Network operators running 10 Gb/s links over long fibre need a pluggable DWDM optical transceiver of the XFP kind. It converts a switch's electrical lane to one C-band wavelength and converts received light back. A technician plugs it into a live switch from the front, connects a duplex LC cord, and later releases and withdraws it by hand, without tools. It should be plain to see whether the latch is released. The host supplies the cage, the socket and a heat sink that rests on the module's flat top.

The maker assembles and tests optical modules. It can call on machining, moulding, sheet-metal, casting, forging, wire, rubber, film and circuit-board suppliers, and on the optics and semiconductor trade. It expects to sell 50,000 a year.

| Item | Target or limit |
|---|---|
| Body in cage | 18.35 × 8.5 mm, ±0.1; 78 mm long; stop 69 mm from rear |
| Part outside cage | at most 22.35 mm wide |
| Cage fingers | two, one per side, catching 50.9 mm from rear |
| Socket | 30 contacts at 0.8 mm; card 13 × 1.0 mm, underside 2.25 mm above module's underside, edge 4.5 mm inside rear; last 12 mm open below |
| Fibre | LC duplex, IEC 61754-20, 6.25 mm pitch |
| Link | 10.3 Gb/s, 80 km, 100 GHz grid |
| Supply | 3.3 V at 0.75 A at most, and 5 V; 3.5 W in total |
| Case temperature | 0 to 70 °C |
| Latch holds | 90 N |
| Release | starts at 3 to 6 N, never over 10 N at the finger |
| Withdrawal pull | 30 N |
| Mass | at most 50 g |

## Design

**What the host fixes, and what is left**

The cage fixes the section, the stop and the catch. The socket fixes the card, and the LC standard fixes the ports. My freedom lies inside an 18.35 × 8.5 mm section and in the 9 mm of nose ahead of the stop.

Three loads matter:
- 90 N through the cage fingers when someone tugs a latched module
- 30 N at the handle during withdrawal
- the finger force to release

I measure x from the front and z from the underside.

**Two supplies for one laser**

An 80 km reach on a 100 GHz grid calls for a cooled, externally modulated laser and an avalanche receiver. Both are bought in packages with LC receptacles. The transmitter takes 1.6 W, the receiver 0.1 W and the retimer with its driver 1.1 W. On 3.3 V alone that is 2.8 / 3.3 = 0.85 A, over the 0.75 A limit before the controller draws anything. The laser's cooler therefore runs from the 5 V contact.

**Where to split the shell**

A split at mid-height through the port axes would be easy to cast, but each square port would then be shared between two pieces. Its size and the latch catch would depend on how they close.

I put the seam at z = 1.9, level with the port floor. The body then holds the top and sides of both ports, the catches, the optics' seats, the latch and the cage shoulders. The cover floors only the last 3 mm of the ports.

Both shells are nickel-plated zinc die castings. Aluminium would be lighter, but 50 g leaves room for zinc, which casts thin walls and nearly straight ports. The ports taper by 0.2° a side, from 4.73 to 4.65 mm. The body's die needs one slide for the ports and one for each side. The plating protects the zinc and keeps the joints conductive.

**Reaching fingers 25 mm behind the handle**

The cage fingers catch at x = 27.1, while a handle can only live in the nose. Something thin must run down each side without standing out from it. I use a U-shaped slider of 0.5 mm stainless strip, in channels 0.6 mm deep at the front of the nose. Arms flush with the sides could use up the whole 0.1 mm tolerance on width, because the slider has 0.1 mm of side play. Each arm therefore steps in by 0.1 mm ahead of the stop, and its channel is 0.7 mm deep from there back. The slider's tips dip 0.85 mm below the sides, then rise at 45°, so pulling the slider forward lifts the fingers.

A pull tab fixed to the slider is the simplest drive. I allow 14 N for lifting both fingers, and the return springs add 4 N, so the hand would pull 18 N against a limit of 10 N.

A hinged bail gives leverage. Its studs stand 2.0 mm above the pivot, and the grip's middle stands 9.4 mm above it. The finger force is then 18 × 2.0 / 9.4 = 3.8 N plus friction.

A swing of 90° moves the slider 1.8 mm. The tip's crest stands 1.26 mm behind the shoulder, so it passes under the finger's end with about 0.5 mm to spare. The tip still stays 0.5 mm inside its pocket. The crest lies as deep as the arm, so it lifts the fingers to 0.1 mm below the side, or 0.2 mm with the slider pushed across. The shoulder's bevel starts 0.35 mm down and has to lead them the rest of the way out.

**Keeping the bail where it is put**

The studs run in closed L-shaped windows, so the slider follows the bail both ways with 0.1 mm of play. An upright bail therefore means that the slider is home. The studs start 0.2 mm ahead of the pivot and end just past dead centre on the windows' sills, so the bail also stays open.

Upright, a bump on each leg sits behind a horn of the slider and must push the cheek 0.3 mm aside to leave. The body has 0.35 mm of room behind the cheek. I estimate 4 N at the grip. Both strips are half-hard 304, because soft strip would take a set.

Two springs of 0.2 mm wire, 1.3 mm outside and with 18 active coils, take up the slider's play. Their rate is about 0.58 N/mm. They give 1.0 N each when fitted at 7.3 mm and 2.0 N at 5.5 mm.

**Pulling the module out**

With the bail open, the pull passes from the bridge through the legs and two pins into the body. The 0.8 mm bridge is waisted to 2.23 mm. Taken as simply supported, with 30 N at its middle, it sees 30 × 19.25 / 4 / (2.23 × 0.8² / 6) = 607 MPa. Half-hard strip yields at about 760 MPa.

Each pin carries 15 N at 1.05 mm from the body. That gives 15 × 1.05 / 0.17 = 93 MPa at its 1.2 mm tail.

**Letting the optics and the card disagree**

The ports set the optics at z = 4.245, and the socket sets the card's middle at z = 2.75. A rigid joint would have to absorb that offset and every tolerance, and plug forces would reach the solder. Flexible circuits cross the gap instead, with a service loop.

Each receptacle has a flange in a groove of the body, which carries the plug's force. The board is screwed to a body boss at the rear. Its front rests on cover ledges, between two thermal pads.

**Heat and radio noise**

Heat must reach the flat top. Four 1 mm silicone pads take up the height tolerances: one above and one below the laser package, one on the retimer and one under the cooler's driver. They are squeezed by 20%, or by 25% at the retimer. With a 3 W/m·K sheet, the retimer's pad drops 1.1 × 0.75 / (0.003 × 25) = 11 K.

Noise could leave through the ports and the long seam. A conductive sheet gasket closes the wall around both receptacles and presses their flanges back. Two walls of the cover rise inside the body, each carrying a conductive bead that the ceiling squeezes by 20%.

**Making 50,000 a year**

- Slider and bail come from progressive dies, so each has one thickness and its bend radii equal that thickness.
- The nylon grip is moulded onto the bail.
- The pivot pins are cold-headed, and the springs are coiled.
- Pads, port gasket and label are die-cut to plain outlines.
- The dust plug is moulded.
- The board is an FR4 laminate; its layers and gold edge contacts are still to be laid out.
- Optics, retimer and M1.6 screws are bought.

**Order of assembly**

1. Stick two pads into the upturned body.
2. Solder the optics' flexes to the board, push the port gasket onto the receptacles, lay the set in the body and drive the board screw.
3. Pinch the slider's cheeks until the bail's studs drop into their windows, push both on from the front and press in the pins.
4. Put in the springs from the sides.
5. Close the cover, which carries its pads and beads, with four screws.
6. Calibrate, test, label and plug the ports.

**Check against the brief**

- Cage section: met in nominal size, 18.35 × 8.5 mm; the ±0.1 mm has to be measured on plated shells screwed together. Behind the stop the arms lie 0.1 mm below the sides, so the slider's 0.1 mm of side play brings them no further than flush. Whether the tips still lift the cage fingers clear has to be tested.
- Length and stop: met, at 78 mm from the slider's front edge and 69 mm, both nominal.
- Width outside the cage: met, 21.05 mm over the pin heads.
- Finger position and socket: met in outline, nominal sizes as given. The 30 contacts are missed so far: their places, lengths and order of mating have to be laid out with the board's layers, and the model has none yet.
- LC ports: pitch met, 6.25 mm; port sizes to be measured on castings.
- Link: to be tested.
- 3.3 V current: to be tested; estimate 0.55 A.
- Total power: missed. With 0.3 to 0.4 A at 5 V the sum is 3.3 to 3.8 W, so the upper estimate is over 3.5 W. It has still to be worked out which cooler and driver for the laser keep the sum within 3.5 W with the case at 70 °C, which may mean a dearer transmitter; the model doesn't have that choice yet. The estimated 0.55 A on 3.3 V leaves them (3.5 − 3.3 × 0.55) / 5 = 0.337 A from 5 V, but the permitted 0.75 A would leave only (3.5 − 3.3 × 0.75) / 5 = 0.205 A.
- Case at 0 to 70 °C: to be tested. The cover's heat reaches the top mainly through the seam and screws.
- 90 N latch load: to be tested. Fingers as wide as the recess bear on 2.2 mm², at 41 MPa; narrower ones bear harder.
- Release force: to be tested; estimates are 4 N to start and 3.8 N plus friction to lift the fingers.
- 30 N pull: to be tested; the bridge has the least margin.
- Visible latch state: met, the slider follows the bail within 0.1 mm.
- Mass: met, about 40 g.
- Volume: every made piece comes from production tooling, but 50,000 a year isn't shown yet. The time each module takes to assemble, calibrate and test has to be worked out, and the number of stations from it.

I accept two limits in use. A host without 5 V cannot run the cooler as intended. The fibre plug must also come out first, because the bail swings through its space.

design.py (build123d, millimetres) builds the pieces and their assembly, and ends with product, the parts list, where each made piece names the folder of its shop programs. Its other words: bodies: what moves as one, the first standing still; joins: how the copies of a body hold; joints: a tree, each at 0 in the pose drawn; holds_by: the pair that keeps a setting, or hand, or load; flexible: thin and springy; stops: copies that meet at the end of a range; loops: pins that close a linkage; springs: their two ends; order: each copy with the way it comes from, and how far; show: about six seconds of the product at work; stands: false if it is held, hung or bolted down; mounted: what a wall, door or bench holds; along: threaded on before the wire is fixed; beside: lies by the product; bends: pressed aside as the other moves; part_of: the larger machine; yearly: how many are made in a year; spec: the ratings, loads, sizes and flows of such a product; tools: tool points with their payload; tolerances: datums, sizes and fits that matter, by piece.

FILE: design.py
"""10 Gb/s DWDM XFP transceiver. x runs from the nose to the card edge; in the pieces z = 0 is the module's underside."""
from functools import cache
from math import cos, radians, sin, tan

from build123d import *


# XFP outline (INF-8077i)
LENGTH, WIDTH, HEIGHT = 78, 18.35, 8.5
SIDE = WIDTH / 2
STOP_X = 9  # the cage's mouth, 69 from the rear

# Shoulders, card edge and seam
SHOULDER_X, BEVEL_L, BEVEL_H = 27.1, 0.5, 0.35  # the cage's fingers bear here
CARD_W, CARD_EDGE = 13, 73.5
CARD_Z, CARD_T = 2.25, 1
CARD_TOP = CARD_Z + CARD_T
LEDGE_X, LEDGE_Z, RAIL = 71.5, 7.2, 0.8
SEAM = 1.9
COVER_X0, COVER_X1 = 9.6, 66

# LC duplex adapter (IEC 61754-20)
PORT, PORT_Y = 4.69, 6.25 / 2
AXIS_Z = SEAM + PORT / 2
CATCH_X = 3.7  # the plug's square frame is 12.1 long, and stands out of the nose when latched
STUB_X = CATCH_X + 9.9
EAR_W, EAR_Z, LEVER_W = 4.4, 7.5, 2.6
PORT_DRAFT = 0.2  # the port stays within 4.65 to 4.75 from end to end
WINDOW_X, WINDOW_W = 7.9, 4.8

# Nose
NOSE_X, NOSE_Z, NOSE_R = 0.3, -0.6, 2.2
DECK_X, DECK_Y, DECK_Z = 2.9, 7.7, 9.1
SILL_Y, SILL_Z = 5.8, 7
WEB_X, WEB_Z, MOUTH_STEP = 2.2, 4.2, 0.5
NOSE_UNDERSIDE = [(NOSE_X, NOSE_Z, 0.3), (4.6, NOSE_Z, 0.4), (5.4, 0.9, 0.4), (6.6, 0.9, 0.4), (8.3, -0.9, 0.4), (STOP_X, -0.9, 0.2), (STOP_X, 0), (COVER_X0, 0)]

# Inside of the shells
DRAFT, BLEND, PAD_GAP = 2, 0.4, 0.8
BOX_L, BOX_W, BOX_H = 8, 5.6, 5
CEILING, FLOOR = AXIS_Z + BOX_H / 2 + PAD_GAP, AXIS_Z - BOX_H / 2 - PAD_GAP
SADDLE_X0, SADDLE_X1, BAY_X1 = CATCH_X + 8.9, 16.3, 65.2
BOSS_R, PEDESTAL, CHIP_GAP = 1.5, 6, 0.75
SHELF_Y, SHELF_X0, SHELF_X1 = 6.8, 32.5, 50  # ledges under the board's front half
# The cover's two walls stiffen it and rise inside the body's; they step out behind the latch, and each carries a bead of gasket
WALL, WALL_PLAY, WALL_DRAFT, WALL_X0, WALL_X1, JOG_X, OPTICS_Y, BAY_Y = 0.8, 0.1, 1, SADDLE_X1 + 0.4, 62.3, 30, 6.55, 8
BEAD_W, BEAD_H, WALL_Z = 0.6, 0.75, CEILING - 0.6
# The port gasket seals the wall round both receptacles, and presses their flanges against the saddle; its slot leaves it room to bulge round them
SEAL_X, SEAL_T, SEAL_SLOT, SEAL_Y, SQUEEZE = SADDLE_X0 + 0.7, 0.8, 1.6, 5.4, 0.15
FLANGE_X, FLANGE_L, FLANGE_D, NECK_D, SEAT_PLAY = SEAL_X + SEAL_T - SQUEEZE, 1.5, 4, 2.92, 0.14
SEAL_W, SEAL_H, SEAL_R, SEAL_HOLE = 2 * (SEAL_Y + SQUEEZE), PORT + 2 * SQUEEZE, 0.5, 2.8

# Screws and label
SCREW_D, SCREW_L, SCREW_HEAD, SCREW_SINK, TAP_DRILL, RUN_OUT = 1.6, 5, 2.4, 0.1, 1.25, 0.6
FRONT_SCREW, REAR_SCREW = (13.3, 6.9), (64.2, 7.2)
SCREWS = [(x, s * y) for x, y in (FRONT_SCREW, REAR_SCREW) for s in (1, -1)]
BOARD_SCREW_X, BOARD_SCREW_L, BOARD_HEAD, BOARD_HEAD_H, BOARD_HOLE = 63.6, 4, 2.8, 0.8, 1.8
TAPS = [*(((x, y, SEAM), SCREW_SINK + SCREW_L - SEAM + RUN_OUT) for x, y in SCREWS), ((BOARD_SCREW_X, 0, CARD_TOP), BOARD_SCREW_L - CARD_T + RUN_OUT)]  # mouth, depth of thread
LABEL_X, LABEL_L, LABEL_W, LABEL_T, LABEL_R, LABEL_RECESS = 40.1, 35, 15.2, 0.1, 2, 0.2

# Slider
SLIDER_T, SLIDER_PLAY = 0.5, 0.1
CHANNEL_Y = SIDE - SLIDER_T - SLIDER_PLAY
BEAM_Z, BEAM_L = NOSE_Z - 2 * SLIDER_PLAY - SLIDER_T, 5.2
ARM_Z0, ARM_Z1, ARM_X = SEAM + SLIDER_PLAY, 6.1, 23.6
FINGER_Z, FINGER_W, FINGER_DIP, DIP_ANGLE, CAM_ANGLE = (ARM_Z0 + ARM_Z1) / 2, 1.5, 0.75, 40, 45
# The cheeks are flush with the side; ahead of the stop the arms step in by the side play, so that it can't push them out of the cage's section
CHEEK_Y, STEP_X, STEP_L = SIDE - SLIDER_T / 2, 7.2, 0.5
FINGER_Y, CREST_RISE = CHEEK_Y - SLIDER_PLAY, FINGER_DIP + 0.04  # arm and crest lie equally deep
ARM = [(STEP_X - 0.4, CHEEK_Y), (STEP_X, CHEEK_Y), (STEP_X + STEP_L, FINGER_Y), (ARM_X, FINGER_Y)]
# The crest holds the cage's finger up at full stroke, stays in its pocket, and falls away so that it can't stub on the cage
CREST_X, CREST_L, CREST_ANGLE, CAM_POCKET_X, CAM_PLAY = SHOULDER_X + 0.2 + CREST_RISE / tan(radians(CAM_ANGLE)), 1.3, 8, 29.6, 0.3
FINGER = [(ARM_X, FINGER_Y), (ARM_X + 0.4, FINGER_Y), (ARM_X + 0.4 + FINGER_DIP / tan(radians(DIP_ANGLE)), FINGER_Y - FINGER_DIP), (SHOULDER_X + 0.2, FINGER_Y - FINGER_DIP),
          *[(CREST_X + run * cos(radians(CREST_ANGLE)), FINGER_Y - FINGER_DIP + CREST_RISE - run * sin(radians(CREST_ANGLE))) for run in (0, CREST_L)]]
ARM_FLOOR_Y = CHANNEL_Y - SLIDER_PLAY
RECESS_Y = ARM_FLOOR_Y - FINGER_DIP
NOTCH_X0, NOTCH_X1, NOTCH_Y = 1, 3.3, 7.5
SLOT_X0, TAB_X0, TAB_X1 = 4.3, 10.3, 11.2
RELIEF, RELIEF_Z = 0.25, 2.6  # room for the slider's cheeks to give at the detent

# Springs, in the slots over the arms, each on a pilot in the middle of its tab
SPRING_D, SPRING_WIRE, SPRING_X, SPRING_Y, SPRING_Z = 1.3, 0.2, 3, 7.5, ARM_Z1 + 1.5 * SLIDER_T
SPRING_L, SPRING_FREE = TAB_X0 - SPRING_X, 9
POCKET, POCKET_X1 = SPRING_D + 0.2, TAB_X1 + 0.2
TAB_Y, PILOT_L, PILOT_W = SPRING_Y - SPRING_D / 2, 2.8, 0.6  # the pilot reaches the squeezed spring's middle, so that it can't buckle
PILOT = [(TAB_X0 - run, SPRING_Y + s * PILOT_W / 2, 0.25 * bool(run)) for run, s in ((0, 1), (PILOT_L, 1), (PILOT_L, -1), (0, -1))]

# Bail, pivot and grip
BAIL_T, BAIL_Y, BRIDGE_Z = 0.8, SIDE + 0.05, 9.6  # flat legs, just outside the slider's arms
PIVOT_X, PIVOT_Z, LEG_R, LEG_X1, LEG_Z = 1.8, 1.4, 1.8, 3.1, -0.7
PIN_D, PIN_PLAY, PIN_HEAD, PIN_HEAD_H, TAIL_D, TAIL_L, TAIL_DEPTH = 1.5, 0.1, 2.2, 0.4, 1.2, 1.9, 2.2
SLOT, SWING = (PIN_D + PIN_PLAY) / 2, 90
STUD_D, STUD_H, CRANK, LEAD = 1.2, 0.6 * BAIL_T, 2, 0.2  # the stud stands over the pivot and a little ahead, so the swing ends past dead centre
STUD_X, STUD_Z, STROKE = PIVOT_X - LEAD, PIVOT_Z + CRANK, CRANK - LEAD
# Detent: a bump in each leg lies in a notch behind a horn of the slider, and springs it aside as the bail opens
BUMP_X, BUMP_Z, BUMP_D, BUMP_H, HORN_W = 2, 6.75, 1.1, 0.35, 0.7
BUMP_R = BUMP_D / 2 + BUMP_H - (BAIL_Y - SIDE)  # where it passes the slider's face
HORN_X, HORN_Z = BUMP_X - BUMP_R, BUMP_Z + 0.6
BRIDGE_X0, BRIDGE_X1 = 2.3, 5.8
WAIST = [(BRIDGE_X1, -7.2, 2), (3.7, 0, 20), (BRIDGE_X1, 7.2, 2)]  # the bridge's rear edge as (x, y, corner radius)
REST_X0, REST_X1, REST_Y, REST_W = 4.5, 5.6, 7, 1  # two pads on the deck stop the bail upright
GRIP_X0, GRIP_T, GRIP_RIM, GRIP_Y = 2.8, 0.8, 0.3, 8.45
ARROW_X, ARROW_Y, ARROW_L, ARROW_W = 4.15, 7, 1.8, 1.9
KEY_Y, KEY_D, KEY_HEAD, KEY_HEAD_H = 5.5, 1, 1.6, 0.3
KEY_X = BRIDGE_X0 + 1.2 * BAIL_T + KEY_D / 2

# Side outlines as (x, z, corner radius)
SLIDER_TOP = [(0, 4.4, 0.4), (HORN_X - HORN_W, 5.4, 0.4), (HORN_X - HORN_W, HORN_Z, 0.3), (HORN_X, HORN_Z, 0.3), (HORN_X, BUMP_Z - BUMP_R - 0.1, 0.6),
              (SPRING_X, BUMP_Z - BUMP_R - 0.1, 0.5), (SPRING_X, ARM_Z1 + 0.5, 0.25), (BEAM_L, ARM_Z1 + 0.5, 0.3), (BEAM_L + 0.3, ARM_Z1, 0.3)]
BEND_Y, BEND_Z = SIDE - 2 * SLIDER_T, BEAM_Z + 2 * SLIDER_T
SLIDER_BELLY = [(ARM_X, ARM_Z0, 0.4), (BEAM_L + 0.1, ARM_Z0, 1.5), (BEAM_L, BEND_Z, 0)]
# A closed window: its upright takes the stud, which drives the slider both ways and ends on the sill; its foot rides on the pivot pin
CAM_X0, CAM_X1, CAM_X2 = STUD_X - STUD_D / 2, STUD_X + STUD_D / 2 + PIN_PLAY, PIVOT_X + STROKE + SLOT + 0.1
CAM_Z0, CAM_Z1, CAM_Z2 = PIVOT_Z - SLOT, PIVOT_Z + SLOT, STUD_Z + STUD_D / 2 + 0.15
CAM_WINDOW = [(CAM_X0, CAM_Z0, 0.6), (CAM_X2, CAM_Z0, 0.75), (CAM_X2, CAM_Z1, 0.75), (CAM_X1, CAM_Z1, 0.25), (CAM_X1, CAM_Z2, 0.6), (CAM_X0, CAM_Z2, 0.6)]
KNEE_Z = BRIDGE_Z - BAIL_T - 0.3
LEG = [(BRIDGE_X0, KNEE_Z, 0.4), (0.5, 7.7, 1.2), (PIVOT_X - LEG_R, LEG_Z, 1), (PIVOT_X + LEG_R, LEG_Z, 1.8), (PIVOT_X + LEG_R, PIVOT_Z + LEG_R, 3),
       (LEG_X1, 6.4, 2), (BRIDGE_X1, KNEE_Z, 0.5)]

# Optics, board and dust plug
BOX_X, CAN_X, CAN_D, CAN_END, BARREL_D, FERRULE_D, SLEEVE_L = 17.8, 18.3, 4.7, 22.8, 4.2, 1.25, 3.9
TONGUE_L, TONGUE_T, FLEX_T, FLEX_W, FLEX_X, FLEX_LAP = 1.5, 0.7, 0.12, 5.4, 31, 1.6
BOARD_X, BOARD_PLAY, NECK_Y, CARD_GAP, CORNER = 30.4, 0.15, 5.1, 0.2, 1.3
BOARD_Y = BAY_Y - WALL / 2 - BOARD_PLAY
NOTCH = (REAR_SCREW[0] - BOSS_R - BOARD_PLAY, COVER_X1 + BOARD_PLAY)
BOARD_HALF = [(BOARD_X, BOARD_Y - CORNER, 0.5), (BOARD_X + CORNER, BOARD_Y, 0.5), (NOTCH[0], BOARD_Y, 0.8), (NOTCH[0], NECK_Y, 0.5), (NOTCH[1], NECK_Y, 0.5),
              (NOTCH[1], CARD_W / 2, 0.2), (CARD_EDGE, CARD_W / 2, 0.2)]
CHIP_X, CHIP_W, CHIP_H, COOLER_X, PAD_W, PAD_T, PAD_R = 39, 5, 0.9, 48.4, 5, 1, 0.5
PLUG_L, PLUG_W, PLUG_H, POST_L, POST_BORE = 3.3, 12.3, 5.4, 11.5, 3.1

# The pivot pin's half section (radius, height): knurled tail, a shoulder that sets the end play, journal, head
JOURNAL_L, KNURL = BAIL_Y + BAIL_T + PIN_PLAY - CHANNEL_Y, 0.04
PIN = [(0, -TAIL_L), (TAIL_D / 2 - 0.15, -TAIL_L), (TAIL_D / 2 + KNURL, 0.3 - TAIL_L), (TAIL_D / 2 + KNURL, 0), (PIN_D / 2, 0), (PIN_D / 2, JOURNAL_L),
       (PIN_HEAD / 2, JOURNAL_L), (PIN_HEAD / 2, JOURNAL_L + PIN_HEAD_H - 0.2), (PIN_HEAD / 2 - 0.2, JOURNAL_L + PIN_HEAD_H), (0, JOURNAL_L + PIN_HEAD_H)]

LIFT = -BEAM_Z
UP = (Align.CENTER, Align.CENTER, Align.MIN)


def both_sides(half):
    """The corners of a plan that is symmetric about the x axis, from those of its +y half."""
    return [(x, -y, r) for x, y, r in half] + half[::-1]


def outline(corners):
    """A polygon of (u, v) or (u, v, corner radius)."""
    with BuildSketch() as face:
        Polygon(*[c[:2] for c in corners], align=None)
        for u, v, r in (c for c in corners if any(c[2:])):
            fillet(face.vertices().sort_by_distance((u, v))[0], r)
    return face.sketch


def strip(line, thickness, radius=None):
    """The section of sheet bent along a middle line; the inside radius is one thickness unless given."""
    with BuildSketch() as face:
        with BuildLine():
            FilletPolyline(*line, radius=(radius or thickness) + thickness / 2)
        trace(line_width=thickness)
    return face.sketch


def across(face, y0, y1, mode=Mode.ADD):
    """Extrudes a side outline (x, z) from y0 to y1."""
    extrude(Plane.XZ.offset(-y0) * face, y1 - y0, dir=(0, 1, 0), mode=mode)


def prism(corners, z0, z1, angle=0, mode=Mode.ADD, blend=0):
    """A plan outline grown from z0 to z1; it narrows on the way by its draft angle, and its far edges may be blended."""
    way = (0, 0, 1 if z1 > z0 else -1)
    with BuildPart() as solid:
        extrude(Plane.XY.offset(z0) * outline(corners), abs(z1 - z0), dir=way)
        if angle:
            draft(solid.faces().sort_by(Axis.Z)[1:-1], Plane((0, 0, z0), z_dir=way), angle)
        if blend:
            fillet(solid.faces().sort_by(Axis.Z)[-1 if z1 > z0 else 0].edges(), blend)
    add(solid.part, mode=mode)


def block(x0, x1, y0, y1, z0, z1, r=0, angle=0, mode=Mode.ADD, blend=0):
    """A rectangular pad or pocket with corners of radius r."""
    prism([(x0, y0, r), (x1, y0, r), (x1, y1, r), (x0, y1, r)], z0, z1, angle, mode, blend)


def wall_line(out, x0=WALL_X0, x1=WALL_X1, r=0):
    """A line that runs beside the middle of the cover's +y wall, so far out from it, as (x, y, corner radius)."""
    x = JOG_X - out * tan(radians(45 / 2))
    return [(x0, OPTICS_Y + out, r), (x, OPTICS_Y + out, r), (x + BAY_Y - OPTICS_Y, BAY_Y + out, r), (x1, BAY_Y + out, r)]


def u_slot(y, d):
    """A seat on a port's axis, open toward the cover, as (y, z)."""
    lean = (AXIS_Z - SEAM) * tan(radians(1))
    with BuildSketch() as face:
        with Locations((y, AXIS_Z)):
            Circle(d / 2)
        Polygon((y - d / 2 - lean, SEAM), (y + d / 2 + lean, SEAM), (y + d / 2, AXIS_Z), (y - d / 2, AXIS_Z), align=None)
    return face.sketch


@cache
def port_core():
    """The transmit port: the square for the plug and the channel for its latch's ears."""
    grow = (SADDLE_X0 - NOSE_X) * tan(radians(PORT_DRAFT)) / 2
    with BuildPart() as core:
        with BuildSketch(Plane.YZ.offset(NOSE_X)):
            with Locations((PORT_Y, AXIS_Z)):
                Rectangle(PORT + 2 * grow, PORT + 2 * grow)
                Rectangle(EAR_W + 2 * grow, EAR_Z - AXIS_Z, align=(Align.CENTER, Align.MIN))
        extrude(amount=SADDLE_X0 - NOSE_X, taper=PORT_DRAFT)
        with BuildSketch(Plane.YZ.offset(NOSE_X)):  # the floor steps down at the mouth
            with Locations((PORT_Y, SEAM)):
                Rectangle(PORT + 2 * grow, 2 * MOUTH_STEP)
        extrude(amount=WEB_X - NOSE_X, taper=DRAFT)
    return core.part


@cache
def side_pockets():
    """What is sunk into the +y side: slider channel, latch recess, cam pocket, spring pocket."""
    top, roof, way = ARM_Z1 + SLIDER_PLAY, SPRING_Z + POCKET / 2, SLIDER_T / 2 + SLIDER_PLAY
    with BuildPart() as pockets:
        across(outline([(0, -2), (SHOULDER_X, -2), (SHOULDER_X, top), (SLOT_X0, top), (SLOT_X0, HEIGHT), (0, HEIGHT)]), CHANNEL_Y, SIDE)
        across(outline([(0, RELIEF_Z), (ARM_X, RELIEF_Z), (ARM_X, top), (SLOT_X0, top), (SLOT_X0, HEIGHT), (0, HEIGHT)]), CHANNEL_Y - RELIEF, SIDE)
        # A chamfer clears the slider's bend
        extrude(Plane.YZ * outline([(CHANNEL_Y, -2), (CHANNEL_Y, NOSE_Z + 0.4), (CHANNEL_Y - 0.4, NOSE_Z), (CHANNEL_Y - 0.4, -2)]), BEAM_L, dir=(1, 0, 0))
        block(BEAM_L, SHOULDER_X, ARM_FLOOR_Y, SIDE, -2, top)  # deeper for the arms, from where their steps end up at full stroke
        ramp = ARM_X - CRANK - 0.1
        prism([(ramp, ARM_FLOOR_Y), (ramp + 1, RECESS_Y), (SHOULDER_X, RECESS_Y), (SHOULDER_X, SIDE - BEVEL_H), (SHOULDER_X + BEVEL_L, SIDE), (ramp, SIDE)], SEAM, top)
        block(SHOULDER_X, CAM_POCKET_X, RECESS_Y, SIDE, FINGER_Z - FINGER_W / 2 - CAM_PLAY, FINGER_Z + FINGER_W / 2 + CAM_PLAY)
        block(SPRING_X, POCKET_X1, SPRING_Y - POCKET / 2, SIDE, roof - POCKET, roof)
        # The tab comes in through the nose's face; the spring's end bears above and below its way
        across(outline([(0, roof - POCKET - 0.2), (SPRING_X - 1, SPRING_Z - way), (SPRING_X, SPRING_Z - way), (SPRING_X, SPRING_Z + way), (0, SPRING_Z + way)]), SPRING_Y - POCKET / 2, SIDE)
    return pockets.part

@cache
def make_body(machined=True):
    with BuildPart() as body:
        across(outline([*NOSE_UNDERSIDE, (COVER_X0, SEAM), (LENGTH - 0.1, SEAM, 1.5), (LENGTH, LEDGE_Z - RAIL), (LENGTH, HEIGHT, 0.2), (NOSE_X, HEIGHT, NOSE_R)]), -SIDE, SIDE)
        chamfer(body.edges().filter_by(Axis.X).group_by(Axis.Z)[-1], 0.15)
        block(LEDGE_X, LENGTH + 1, RAIL - SIDE, SIDE - RAIL, HEIGHT, LEDGE_Z, 0.5, DRAFT, Mode.SUBTRACT, BLEND)
        block(COVER_X1, LENGTH + 1, RAIL - SIDE, SIDE - RAIL, SEAM, LEDGE_Z - RAIL, 0.6, 1.5, Mode.SUBTRACT, BLEND)  # room for the host's socket
        # Nose: deck, sill, ports and latch windows
        block(DECK_X, STOP_X, -DECK_Y, DECK_Y, HEIGHT, DECK_Z, 0.3, DRAFT)
        chamfer(body.faces().sort_by(Axis.Z)[-1].edges(), 0.15)
        for y in (REST_Y, -REST_Y):
            block(REST_X0, REST_X1, y - REST_W / 2, y + REST_W / 2, DECK_Z, BRIDGE_Z, 0.3, DRAFT)
        block(0, DECK_X, -SILL_Y, SILL_Y, SILL_Z, DECK_Z, mode=Mode.SUBTRACT)
        across(outline([(0, WEB_Z - 1), (NOSE_X, WEB_Z - 1), (NOSE_X + 0.7, WEB_Z, 0.8), (WEB_X, WEB_Z, 0.3), (WEB_X, SILL_Z), (0, SILL_Z)]), -PORT_Y, PORT_Y, Mode.SUBTRACT)
        for cut in (port_core(), side_pockets()):
            add([cut, cut.mirror(Plane.XZ)], mode=Mode.SUBTRACT)
        for y in (PORT_Y, -PORT_Y):
            block(CATCH_X, WINDOW_X, y - WINDOW_W / 2, y + WINDOW_W / 2, EAR_Z - 0.3, DECK_Z, 0.2, mode=Mode.SUBTRACT)
            block(DECK_X, CATCH_X, y - LEVER_W / 2, y + LEVER_W / 2, EAR_Z - 0.3, DECK_Z, mode=Mode.SUBTRACT)
            # The cover floors the port's end; behind it, the saddle with its groove for the receptacle's flange
            block(COVER_X0, SADDLE_X0, y - WINDOW_W / 2, y + WINDOW_W / 2, SEAM, SEAM + 0.3, mode=Mode.SUBTRACT)
            extrude(Plane.YZ.offset(SADDLE_X0 - 0.5) * u_slot(y, NECK_D + SEAT_PLAY), SADDLE_X1 - SADDLE_X0 + 1, mode=Mode.SUBTRACT)
            extrude(Plane.YZ.offset(FLANGE_X) * u_slot(y, FLANGE_D + 0.3), FLANGE_L, mode=Mode.SUBTRACT)
        block(SEAL_X, SEAL_X + SEAL_SLOT, -SEAL_Y, SEAL_Y, SEAM, SEAM + PORT, 0.2, 0.5, Mode.SUBTRACT)  # takes the port gasket
        # One bay for optics and board, and the slot for the card
        x, y = REAR_SCREW[0] - BOSS_R, REAR_SCREW[1] - BOSS_R
        prism(both_sides([*wall_line(WALL / 2 + WALL_PLAY, SADDLE_X1, x, 0.6), (x, y, 1), (BAY_X1, y, 0.7)]), SEAM, CEILING, WALL_DRAFT, Mode.SUBTRACT, BLEND)
        block(BAY_X1 - 1, COVER_X1 + 1, -y, y, SEAM, CARD_TOP + CARD_GAP, 0, DRAFT, Mode.SUBTRACT)
        block(BOARD_SCREW_X - BOSS_R, BAY_X1 + 0.5, -BOSS_R, BOSS_R, CEILING, CARD_TOP, 1, WALL_DRAFT)  # the board is screwed to this boss
        block(CHIP_X - PEDESTAL / 2, CHIP_X + PEDESTAL / 2, -PEDESTAL / 2, PEDESTAL / 2, CEILING, CARD_TOP + CHIP_H + CHIP_GAP, 0.5, DRAFT)  # takes the retimer's heat
        if machined:
            for mouth, depth in TAPS:
                with Locations(Plane(mouth, z_dir=(0, 0, -1))):
                    Hole(TAP_DRILL / 2, depth + RUN_OUT)
                    Hole(SCREW_D / 2, depth)
            with Locations(*[Plane((PIVOT_X, s * CHANNEL_Y, PIVOT_Z), z_dir=(0, s, 0)) for s in (1, -1)]):
                Hole(TAIL_D / 2, TAIL_DEPTH)
    return body.part

@cache
def make_cover():
    with BuildPart() as cover:
        block(COVER_X0 + 0.05, COVER_X1, -SIDE, SIDE, SEAM, 0, 0.3, 1)
        chamfer(cover.faces().sort_by(Axis.Z)[0].edges(), 0.15)
        narrow, wide = OPTICS_Y - WALL / 2 - 0.05, SHELF_Y - 0.1
        half = [(SADDLE_X1, narrow, 0.8), (BOARD_X, narrow, 0.8), (BOARD_X + 1, wide, 0.8), (WALL_X1, wide, 0.8), (WALL_X1, NECK_Y, 0.5), (BAY_X1, NECK_Y, 0.8)]
        prism(both_sides(half), SEAM, FLOOR, DRAFT, Mode.SUBTRACT, BLEND)
        y = REAR_SCREW[1] - BOSS_R - 0.1
        block(BAY_X1 + 0.05, COVER_X1 - 0.1, -y, y, SEAM, CARD_Z - CARD_GAP, 0.2, DRAFT)  # closes the slot under the card
        block(COOLER_X - PEDESTAL / 2, COOLER_X + PEDESTAL / 2, -PEDESTAL / 2, PEDESTAL / 2, FLOOR, CARD_Z - PAD_GAP, 0.5, DRAFT)  # takes the board's heat
        for s in (1, -1):
            # Wall; ledge under the board; posts under the receptacle
            prism([(x, s * y, r) for x, y, r in wall_line(WALL / 2, r=0.3) + wall_line(-WALL / 2, r=0.3)[::-1]], SEAM, WALL_Z, WALL_DRAFT)
            block(SHELF_X0, SHELF_X1, *sorted((s * SHELF_Y, s * BAY_Y)), SEAM, CARD_Z, 0.2, DRAFT)
            for x0, x1 in ((SADDLE_X0, SEAL_X - 0.05), (FLANGE_X + FLANGE_L + 0.1, SADDLE_X1 - 0.1)):
                block(x0, x1, s * PORT_Y - NECK_D / 2 + 0.05, s * PORT_Y + NECK_D / 2 - 0.05, SEAM, AXIS_Z - (NECK_D + SEAT_PLAY) / 2, 0.2, DRAFT)
        block(LABEL_X - LABEL_L / 2 - 0.5, LABEL_X + LABEL_L / 2 + 0.5, -LABEL_W / 2 - 0.4, LABEL_W / 2 + 0.4, 0, LABEL_RECESS, 1, 10, Mode.SUBTRACT)
        with Locations(*[Plane((x, y, SCREW_SINK + 0.1), z_dir=(0, 0, -1)) for x, y in SCREWS]):
            CounterSinkHole(SCREW_D / 2 + 0.1, SCREW_HEAD / 2, SEAM, 90)
        with Locations(*SCREWS):
            Cylinder(SCREW_HEAD / 2 + 0.1, 2 * (SCREW_SINK + 0.1), mode=Mode.SUBTRACT)
    return cover.part


def make_slider():
    z = BEAM_Z + SLIDER_T / 2
    with BuildPart() as slider:
        extrude(Plane.YZ * strip([(-CHEEK_Y, HEIGHT), (-CHEEK_Y, z), (CHEEK_Y, z), (CHEEK_Y, HEIGHT)], SLIDER_T), ARM[0][0], dir=(1, 0, 0))
        for s in (1, -1):
            extrude(Plane.XY * strip([(x, s * y) for x, y in ARM], SLIDER_T), HEIGHT, dir=(0, 0, 1))
        across(outline([(BEAM_L, BEAM_Z), *SLIDER_BELLY[::-1], (ARM_X, ARM_Z1, 0.4), *SLIDER_TOP[::-1], (0, BEAM_Z)]), -SIDE, SIDE, Mode.INTERSECT)
        across(outline(CAM_WINDOW), -SIDE, SIDE, Mode.SUBTRACT)
        for s in (1, -1):
            extrude(Plane.XY.offset(FINGER_Z) * strip([(x, s * y) for x, y in FINGER], SLIDER_T), FINGER_W / 2, both=True)
            extrude(Plane.YZ.offset(TAB_X0) * strip([(s * FINGER_Y, ARM_Z1 - 0.5), (s * FINGER_Y, SPRING_Z), (s * TAB_Y, SPRING_Z)], SLIDER_T), TAB_X1 - TAB_X0, dir=(1, 0, 0))
            prism([(x, s * y, r) for x, y, r in PILOT], SPRING_Z - SLIDER_T / 2, SPRING_Z + SLIDER_T / 2)
            prism([(NOTCH_X0, s * NOTCH_Y, 0.3), (NOTCH_X1, s * NOTCH_Y, 0.3), (NOTCH_X1, s * SIDE), (NOTCH_X0, s * SIDE)], BEAM_Z, BEND_Z, mode=Mode.SUBTRACT)
    return slider.part


@cache
def make_bail():
    y, z, out = BAIL_Y + BAIL_T / 2, BRIDGE_Z + BAIL_T / 2, BAIL_Y + BAIL_T
    with BuildPart() as bail:
        extrude(Plane.YZ * strip([(-y, BEAM_Z), (-y, z), (y, z), (y, BEAM_Z)], BAIL_T), BRIDGE_X1, dir=(1, 0, 0))
        across(outline([(BRIDGE_X0, z + BAIL_T), *LEG, (BRIDGE_X1, z + BAIL_T)]), -out, out, Mode.INTERSECT)
        prism([*WAIST, (BRIDGE_X1, out), (STOP_X, 0), (BRIDGE_X1, -out)], BRIDGE_Z, BRIDGE_Z + BAIL_T, mode=Mode.SUBTRACT)
        with Locations((KEY_X, KEY_Y, z), (KEY_X, -KEY_Y, z)):
            Hole(KEY_D / 2)
        with Locations(Plane((PIVOT_X, 0, PIVOT_Z), z_dir=(0, 1, 0))):
            Hole(SLOT)
        for s in (1, -1):  # half-sheared studs and embossed bumps
            for y, mode in ((BAIL_Y, Mode.ADD), (out, Mode.SUBTRACT)):
                with Locations(Plane((STUD_X, s * y, STUD_Z), z_dir=(0, -s, 0))):
                    Cylinder(STUD_D / 2, STUD_H, align=UP, mode=mode)
                with Locations(Plane((BUMP_X, s * y, BUMP_Z), z_dir=(0, -s, 0))):
                    Cone(BUMP_D / 2 + BUMP_H, BUMP_D / 2, BUMP_H, align=UP, mode=mode)
    return bail.part


@cache
def make_grip():
    top = BRIDGE_Z + BAIL_T
    with BuildPart() as grip:
        front, rear = GRIP_X0, BRIDGE_X1 - GRIP_RIM
        prism([(front, -GRIP_Y, 0.3), (rear, -GRIP_Y, 0.9), *[(x - GRIP_RIM, y, r) for x, y, r in WAIST], (rear, GRIP_Y, 0.9), (front, GRIP_Y, 0.3)], top, top + GRIP_T)
        fillet(grip.faces().sort_by(Axis.Z)[-1].edges(), 0.2)
        for s in (1, -1):  # the arrows point out at the transmitter and in at the receiver
            tip, base, y = ARROW_X - s * ARROW_L * 2 / 3, ARROW_X + s * ARROW_L / 3, s * ARROW_Y
            prism([(tip, y, 0.25), (base, y - ARROW_W / 2, 0.25), (base, y + ARROW_W / 2, 0.25)], top + GRIP_T, top, 12, Mode.SUBTRACT)
        with Locations(*[(KEY_X, s * KEY_Y, BRIDGE_Z - KEY_HEAD_H) for s in (1, -1)]):  # headed keys through the bridge
            Cylinder(KEY_D / 2, BAIL_T + KEY_HEAD_H, align=UP)
            Cylinder(KEY_HEAD / 2, KEY_HEAD_H, align=UP)
    return grip.part


def make_pivot_pin():
    with BuildPart() as pin:
        revolve(Plane.XZ * outline(PIN), Axis.Z)
    return pin.part


def make_return_spring():
    with BuildPart() as spring:
        Cylinder(SPRING_D / 2, SPRING_L, align=UP)
        Cylinder(SPRING_D / 2 - SPRING_WIRE, SPRING_L, align=UP, mode=Mode.SUBTRACT)
    return spring.part


def make_screw(length, head):
    """head: its half section (radius, height), from the shank up to the top at z = 0."""
    with BuildPart() as screw:
        revolve(Plane.XZ * outline([(0, -length), (SCREW_D / 2 - 0.2, -length), (SCREW_D / 2, 0.2 - length), *head, (0, 0)]), Axis.Z)
        for plane in (Plane.XZ, Plane.YZ):  # cross recess
            extrude(plane * outline([(-0.8, 0), (-0.2, -0.8), (0.2, -0.8), (0.8, 0)]), 0.18, both=True, mode=Mode.SUBTRACT)
    return screw.part


def make_cover_screw():
    return make_screw(SCREW_L, [(SCREW_D / 2, -0.1 - (SCREW_HEAD - SCREW_D) / 2), (SCREW_HEAD / 2, -0.1), (SCREW_HEAD / 2, 0)])


def make_board_screw():
    return make_screw(BOARD_SCREW_L + BOARD_HEAD_H, [(SCREW_D / 2, -BOARD_HEAD_H), (BOARD_HEAD / 2, -BOARD_HEAD_H), (BOARD_HEAD / 2, 0, 0.4)])


def make_board():
    with BuildPart() as board:
        prism(both_sides(BOARD_HALF), 0, CARD_T)
        with Locations((BOARD_SCREW_X, 0)):
            Hole(BOARD_HOLE / 2)
    return board.part


def make_retimer():
    with BuildPart() as chip:
        Box(CHIP_W, CHIP_W, CHIP_H, align=UP)
    return chip.part


def receptacle(end):
    """The half section (x, radius) of an LC receptacle: sleeve bore down to the fibre stub, flange, neck, barrel."""
    tip, neck, behind = STUB_X - SLEEVE_L, NECK_D / 2, FLANGE_X + FLANGE_L
    return [(STUB_X, 0), (STUB_X, FERRULE_D / 2), (tip + 0.3, FERRULE_D / 2), (tip, FERRULE_D / 2 + 0.3), (tip, neck - 0.2), (tip + 0.2, neck), (FLANGE_X, neck),
            (FLANGE_X, FLANGE_D / 2), (behind, FLANGE_D / 2), (behind, neck), (SADDLE_X1 + 0.4, neck), (SADDLE_X1 + 0.4, BARREL_D / 2), (end, BARREL_D / 2)]


def make_transmitter():
    with BuildPart() as tosa:
        revolve(outline([*receptacle(BOX_X), (BOX_X, 0)]), Axis.X)
        block(BOX_X, BOX_X + BOX_L, -BOX_W / 2, BOX_W / 2, -BOX_H / 2, BOX_H / 2, 0.4)
        block(BOX_X + BOX_L - 1, BOX_X + BOX_L + TONGUE_L, -FLEX_W / 2, FLEX_W / 2, -TONGUE_T / 2, TONGUE_T / 2)  # ceramic feed-through
    return tosa.part


def make_receiver():
    with BuildPart() as rosa:
        revolve(outline([*receptacle(CAN_X), (CAN_X, CAN_D / 2), (CAN_END - 1, CAN_D / 2), (CAN_END - 1, FLEX_W / 2), (CAN_END, FLEX_W / 2), (CAN_END, 0)]), Axis.X)
    return rosa.part


def flex(start):
    """A flex circuit from its device, over a service loop and down onto the board's pads."""
    z = CARD_TOP + FLEX_T / 2
    with BuildPart() as circuit:
        across(strip([*start, (BOARD_X - 0.1, z), (FLEX_X + FLEX_LAP, z)], FLEX_T, 0.7), -FLEX_W / 2, FLEX_W / 2)
    return circuit.part


def make_transmitter_flex():
    x, z = BOX_X + BOX_L, AXIS_Z + (TONGUE_T + FLEX_T) / 2
    return flex([(x + 0.1, z), (x + TONGUE_L + 0.5, z), (x + TONGUE_L + 1.6, CEILING - 0.7)])


def make_receiver_flex():
    x = CAN_END + FLEX_T / 2
    return flex([(x, AXIS_Z - 2), (x, CEILING - 0.7), (x + 2.5, CEILING - 0.7)])


def make_thermal_pad():
    with BuildPart() as pad:
        block(-PAD_W / 2, PAD_W / 2, -PAD_W / 2, PAD_W / 2, 0, PAD_T, PAD_R)
    return pad.part


def make_gasket():
    """The bead on the +y wall; turned over, it is the other."""
    with BuildPart() as bead:
        extrude(strip([c[:2] for c in wall_line(0)], BEAD_W), BEAD_H / 2, both=True)
        chamfer(bead.faces().filter_by(Plane.XY).edges(), BEAD_W / 4)
    return bead.part


def make_port_gasket():
    with BuildPart() as gasket:
        with BuildSketch():
            RectangleRounded(SEAL_H, SEAL_W, SEAL_R)
            with Locations((0, PORT_Y), (0, -PORT_Y)):
                Circle(SEAL_HOLE / 2, mode=Mode.SUBTRACT)
        extrude(amount=SEAL_T)
    return gasket.part


def make_label():
    with BuildPart() as label:
        block(-LABEL_L / 2, LABEL_L / 2, -LABEL_W / 2, LABEL_W / 2, 0, LABEL_T, LABEL_R)
    return label.part


def make_dust_plug():
    """Two hollow posts, a little tight in the ports at their roots, on a finger grip; z is the way into the ports."""
    with BuildPart() as plug:
        block(-PLUG_H / 2, PLUG_H / 2, -PLUG_W / 2, PLUG_W / 2, 0, -PLUG_L, 0.6, 1)
        half = PORT / 2 + 0.15
        for y in (PORT_Y, -PORT_Y):
            block(-half, half, y - half, y + half, 0, POST_L, 0.6, 1)
            with Locations((0, y, POST_L)):
                Cone(POST_BORE / 2, POST_BORE / 2 - 0.1, 2 * POST_BORE, rotation=(180, 0, 0), align=UP, mode=Mode.SUBTRACT)
    return plug.part


def at(x, y, z):
    """A point of the module in the product's frame."""
    return [x, y, z + LIFT]

if __name__ == "__main__":
    module = Location(at(0, 0, 0))
    pin, spring, screw, pad, gasket = make_pivot_pin(), make_return_spring(), make_cover_screw(), make_thermal_pad(), make_gasket()
    assembly = Compound(children=[
        module * make_body(),  # Body-1
        module * make_cover(),  # Cover-1
        module * make_slider(),  # Slider-1
        module * make_bail(),  # Bail-1
        module * make_grip(),  # Grip-1
        *[Location(at(PIVOT_X, s * CHANNEL_Y, PIVOT_Z), (-90 * s, 0, 0)) * pin for s in (1, -1)],  # Pivot pin
        *[Location(at(SPRING_X, s * SPRING_Y, SPRING_Z), (0, 90, 0)) * spring for s in (1, -1)],  # Return spring
        *[Location(at(x, y, SCREW_SINK), (180, 0, 0)) * screw for x, y in SCREWS],  # Screw
        Location(at(0, 0, CARD_Z)) * make_board(),  # Board-1
        Location(at(BOARD_SCREW_X, 0, CARD_Z - BOARD_HEAD_H), (180, 0, 0)) * make_board_screw(),  # Board screw-1
        Location(at(CHIP_X, 0, CARD_TOP)) * make_retimer(),  # Retimer-1
        Location(at(0, PORT_Y, AXIS_Z)) * make_transmitter(),  # Transmitter-1
        Location(at(0, -PORT_Y, AXIS_Z)) * make_receiver(),  # Receiver-1
        Location(at(0, PORT_Y, 0)) * make_transmitter_flex(),  # Transmitter flex-1
        Location(at(0, -PORT_Y, 0)) * make_receiver_flex(),  # Receiver flex-1
        Location(at(CHIP_X, 0, CARD_TOP + CHIP_H + CHIP_GAP - PAD_T)) * pad,  # Thermal pad-1
        *[Location(at(BOX_X + BOX_L / 2, PORT_Y, z)) * pad for z in (CEILING - PAD_T, FLOOR)],  # Thermal pad
        Location(at(COOLER_X, 0, CARD_Z - PAD_GAP)) * pad,  # Thermal pad-4
        *[Location(at(0, 0, WALL_Z + BEAD_H / 2), (turn, 0, 0)) * gasket for turn in (0, 180)],  # Shield gasket
        Location(at(SEAL_X, 0, AXIS_Z), (0, 90, 0)) * make_port_gasket(),  # Port gasket-1
        Location(at(LABEL_X, 0, LABEL_RECESS - LABEL_T)) * make_label(),  # Label-1
        Location((-24, 0, PLUG_H / 2), (0, 90, 0)) * make_dust_plug(),  # Dust plug-1
    ])

TOSA, ROSA = "10G cooled EML TOSA, DWDM C-band, isolated LC receptacle, with flex, 1.6 W", "10G APD ROSA with amplifier, isolated LC receptacle, with flex, 0.1 W"
BELOW, ABOVE, FRONT = [0, 0, -1], [0, 0, 1], [-1, 0, 0]
product = {
    "name": "10G DWDM XFP optical transceiver",
    "yearly": 50000,
    "part_of": "network switch",
    "stands": False,
    "mounted": ["Body-1"],  # in the host's cage
    "beside": ["Dust plug-1"],  # taken out of the ports
    "pieces": {
        "Body": {"folder": "body", "material": "zinc", "finish": "nickel"},
        "Cover": {"folder": "cover", "material": "zinc", "finish": "nickel"},
        "Slider": {"folder": "slider", "material": "stainless steel 304", "finish": "stainless steel", "flexible": True},  # half-hard: its arms spring into place, its cheeks give at the detent
        "Bail": {"folder": "bail", "material": "stainless steel 304", "finish": "stainless steel"},  # half-hard
        "Grip": {"folder": "grip", "material": "PA6-GF30", "finish": "#f0303a plastic"},
        "Pivot pin": {"folder": "pivot_pin", "material": "stainless steel 304", "finish": "stainless steel"},
        "Return spring": {"folder": "return_spring", "material": "stainless steel 304", "finish": "stainless steel"},  # spring-temper wire
        "Board": {"folder": "board", "material": "FR4", "finish": "green"},
        "Thermal pad": {"folder": "thermal_pad", "material": "silicone", "finish": "#8fb4d9 rubber"},  # ceramic-filled gap filler
        "Shield gasket": {"folder": "shield_gasket", "material": "silicone", "finish": "grey rubber"},  # nickel-graphite filled; dispensed and cured on the wall
        "Port gasket": {"folder": "port_gasket", "material": "silicone", "finish": "grey rubber"},  # nickel-graphite filled
        "Label": {"folder": "label", "material": "PET", "finish": "white plastic"},
        "Dust plug": {"folder": "dust_plug", "material": "TPE", "finish": "black rubber"},
        "Screw": {"bought": "cross-recessed countersunk precision screw M1.6x5, JCIS 10-70 type 1, head 2.4, thread lock", "material": "stainless steel 304", "finish": "stainless steel", "grams": 0.08,
                  "threads": [{"male": True, "d": SCREW_D, "pitch": 0.35, "from": [0, 0, -0.5], "to": [0, 0, -SCREW_L]}]},
        "Board screw": {"bought": "cross-recessed pan head precision screw M1.6x4, JCIS 10-70 type 3, head 2.8, thread lock", "material": "stainless steel 304", "finish": "stainless steel", "grams": 0.08,
                        "threads": [{"male": True, "d": SCREW_D, "pitch": 0.35, "from": [0, 0, -BOARD_HEAD_H], "to": [0, 0, -BOARD_HEAD_H - BOARD_SCREW_L]}]},
        "Retimer": {"bought": "10G dual CDR with EML driver and limiting amplifier, QFN-32 5 x 5, 1.1 W", "finish": "black plastic", "grams": 0.07},
        "Transmitter": {"bought": TOSA, "finish": "gold", "grams": 2},
        "Transmitter flex": {"bought": TOSA, "material": "polyimide", "finish": "#c8781e plastic", "grams": 0.02},
        "Receiver": {"bought": ROSA, "finish": "stainless steel", "grams": 0.9},
        "Receiver flex": {"bought": ROSA, "material": "polyimide", "finish": "#c8781e plastic", "grams": 0.03},
    },
    "bodies": {"shell": ["Body-1"], "bail": ["Bail-1", "Grip-1"], "slider": ["Slider-1"]},
    "joins": [["Pivot pin-1", "Body-1", "press"], ["Pivot pin-2", "Body-1", "press"], ["Grip-1", "Bail-1", "overmould"], ["Label-1", "Cover-1", "glue"],
              ["Retimer-1", "Board-1", "solder"], ["Transmitter flex-1", "Board-1", "solder"], ["Receiver flex-1", "Board-1", "solder"],
              ["Shield gasket-1", "Cover-1", "glue"], ["Shield gasket-2", "Cover-1", "glue"],
              *([f"Thermal pad-{n}", "Body-1" if n < 3 else "Cover-1", "glue"] for n in (1, 2, 3, 4))],  # the pads hold by their own tack and squeeze
    "joints": [{"name": "bail", "type": "hinge", "on": "shell", "moves": "bail", "at": at(PIVOT_X, 0, PIVOT_Z), "axis": [0, -1, 0], "range": [0, SWING], "holds_by": ["Bail-1", "Slider-1"]},
               {"name": "slider", "type": "slide", "on": "shell", "moves": "slider", "at": at(BEAM_L, 0, FINGER_Z), "axis": [-1, 0, 0], "range": [0, STROKE]}],
    "loops": [{"between": ["slider", "bail"], "type": "slot", "at": at(STUD_X, CHEEK_Y, STUD_Z), "axis": [0, 1, 0], "along": [0, 0, 1]}],  # the studs in the windows' uprights
    "bends": [["Slider-1", "Bail-1"]],

    "stops": [{"joint": "bail", "at": 0, "between": ["Bail-1", "Body-1"]}, {"joint": "bail", "at": SWING, "between": ["Bail-1", "Slider-1"]}],
    "springs": [{"copy": f"Return spring-{n}", "from": ["shell", at(SPRING_X, s * SPRING_Y, SPRING_Z)], "to": ["slider", at(TAB_X0, s * SPRING_Y, SPRING_Z)]} for n, s in ((1, 1), (2, -1))],
    "order": [
        {"put": ["Body-1"]},
        {"put": ["Thermal pad-1", "Thermal pad-2"], "from": BELOW, "travel": 12},
        {"group": "engine", "steps": [{"put": ["Board-1"]}, {"put": ["Retimer-1"], "from": ABOVE, "travel": 5},  # reflowed with the other parts
                                      {"put": ["Transmitter-1", "Transmitter flex-1"], "from": ABOVE, "travel": 8}, {"put": ["Receiver-1", "Receiver flex-1"], "from": ABOVE, "travel": 8},
                                      {"put": ["Port gasket-1"], "from": FRONT, "travel": 6}]},
        {"put": ["@engine"], "from": BELOW, "travel": 12},
        {"put": ["Board screw-1"], "from": BELOW, "travel": 8},
        {"group": "handle", "steps": [{"put": ["Bail-1"]}, {"put": ["Grip-1"], "from": ABOVE, "travel": 5}]},  # moulded in place
        {"group": "latch", "steps": [{"put": ["@handle"]}, {"put": ["Slider-1"], "from": BELOW, "travel": 12}]},  # the cheeks are pinched until the studs drop into their windows
        {"put": ["@latch"], "from": FRONT, "travel": 32},  # the fingers ride along the channels and spring into their recesses
        {"put": ["Pivot pin-1"], "from": [0, 1, 0], "travel": 6},
        {"put": ["Pivot pin-2"], "from": [0, -1, 0], "travel": 6},
        # Each spring's front end goes behind the slider's cheek; it is then squeezed by a pilot's length and let onto the pilot
        {"put": ["Return spring-1"], "from": [0, 1, 0], "travel": 5},
        {"put": ["Return spring-2"], "from": [0, -1, 0], "travel": 5},
        {"group": "lid", "steps": [{"put": ["Cover-1"]}, {"put": ["Shield gasket-1", "Shield gasket-2", "Thermal pad-3", "Thermal pad-4"], "from": ABOVE, "travel": 8}]},
        {"put": ["@lid"], "from": BELOW, "travel": 10},
        {"put": [f"Screw-{n}" for n in (1, 2, 3, 4)], "from": BELOW, "travel": 10},
        {"put": ["Label-1"], "from": BELOW, "travel": 5},
        {"put": ["Dust plug-1"], "from": ABOVE, "travel": 12},  # shipped in the ports
    ],
    "tolerances": {"Pivot pin": {"general": "ISO 2768-fH"}},  # the journal's length keeps the studs in their windows
    "show": [{"move": {"bail": SWING}, "seconds": 2}, {"move": {"bail": 0}, "seconds": 1.5}, {"move": {"bail": SWING}, "seconds": 1.5}, {"move": {"bail": 0}, "seconds": 1}],
    "spec": {"mates": [["Body-1", "XFP module"], ["Body-1", "LC adapter"]],
             "swap": {"pull": [-1, 0, 0], "grip": "Bail-1", "release": "bail", "tools": False},
             "volts": 3.3, "watts": 3.5, "grams": 40, "celsius": [0, 70],  # and 5 V for the cooler
             "work": [{"drive": "bail", "by": "finger", "out": "slider", "travel": STROKE, "newtons": 14}],  # lifting both cage fingers
             "loads": [{"on": "Bail-1", "newtons": 30, "way": [0, 0, 1], "at": at(KEY_X, 0, BRIDGE_Z)},  # extraction: along the legs, with the bail swung out
                       {"on": "Body-1", "newtons": 90, "way": [1, 0, 0], "at": at(SHOULDER_X, CHANNEL_Y, ARM_Z1 - 0.5)}]},  # retention
}
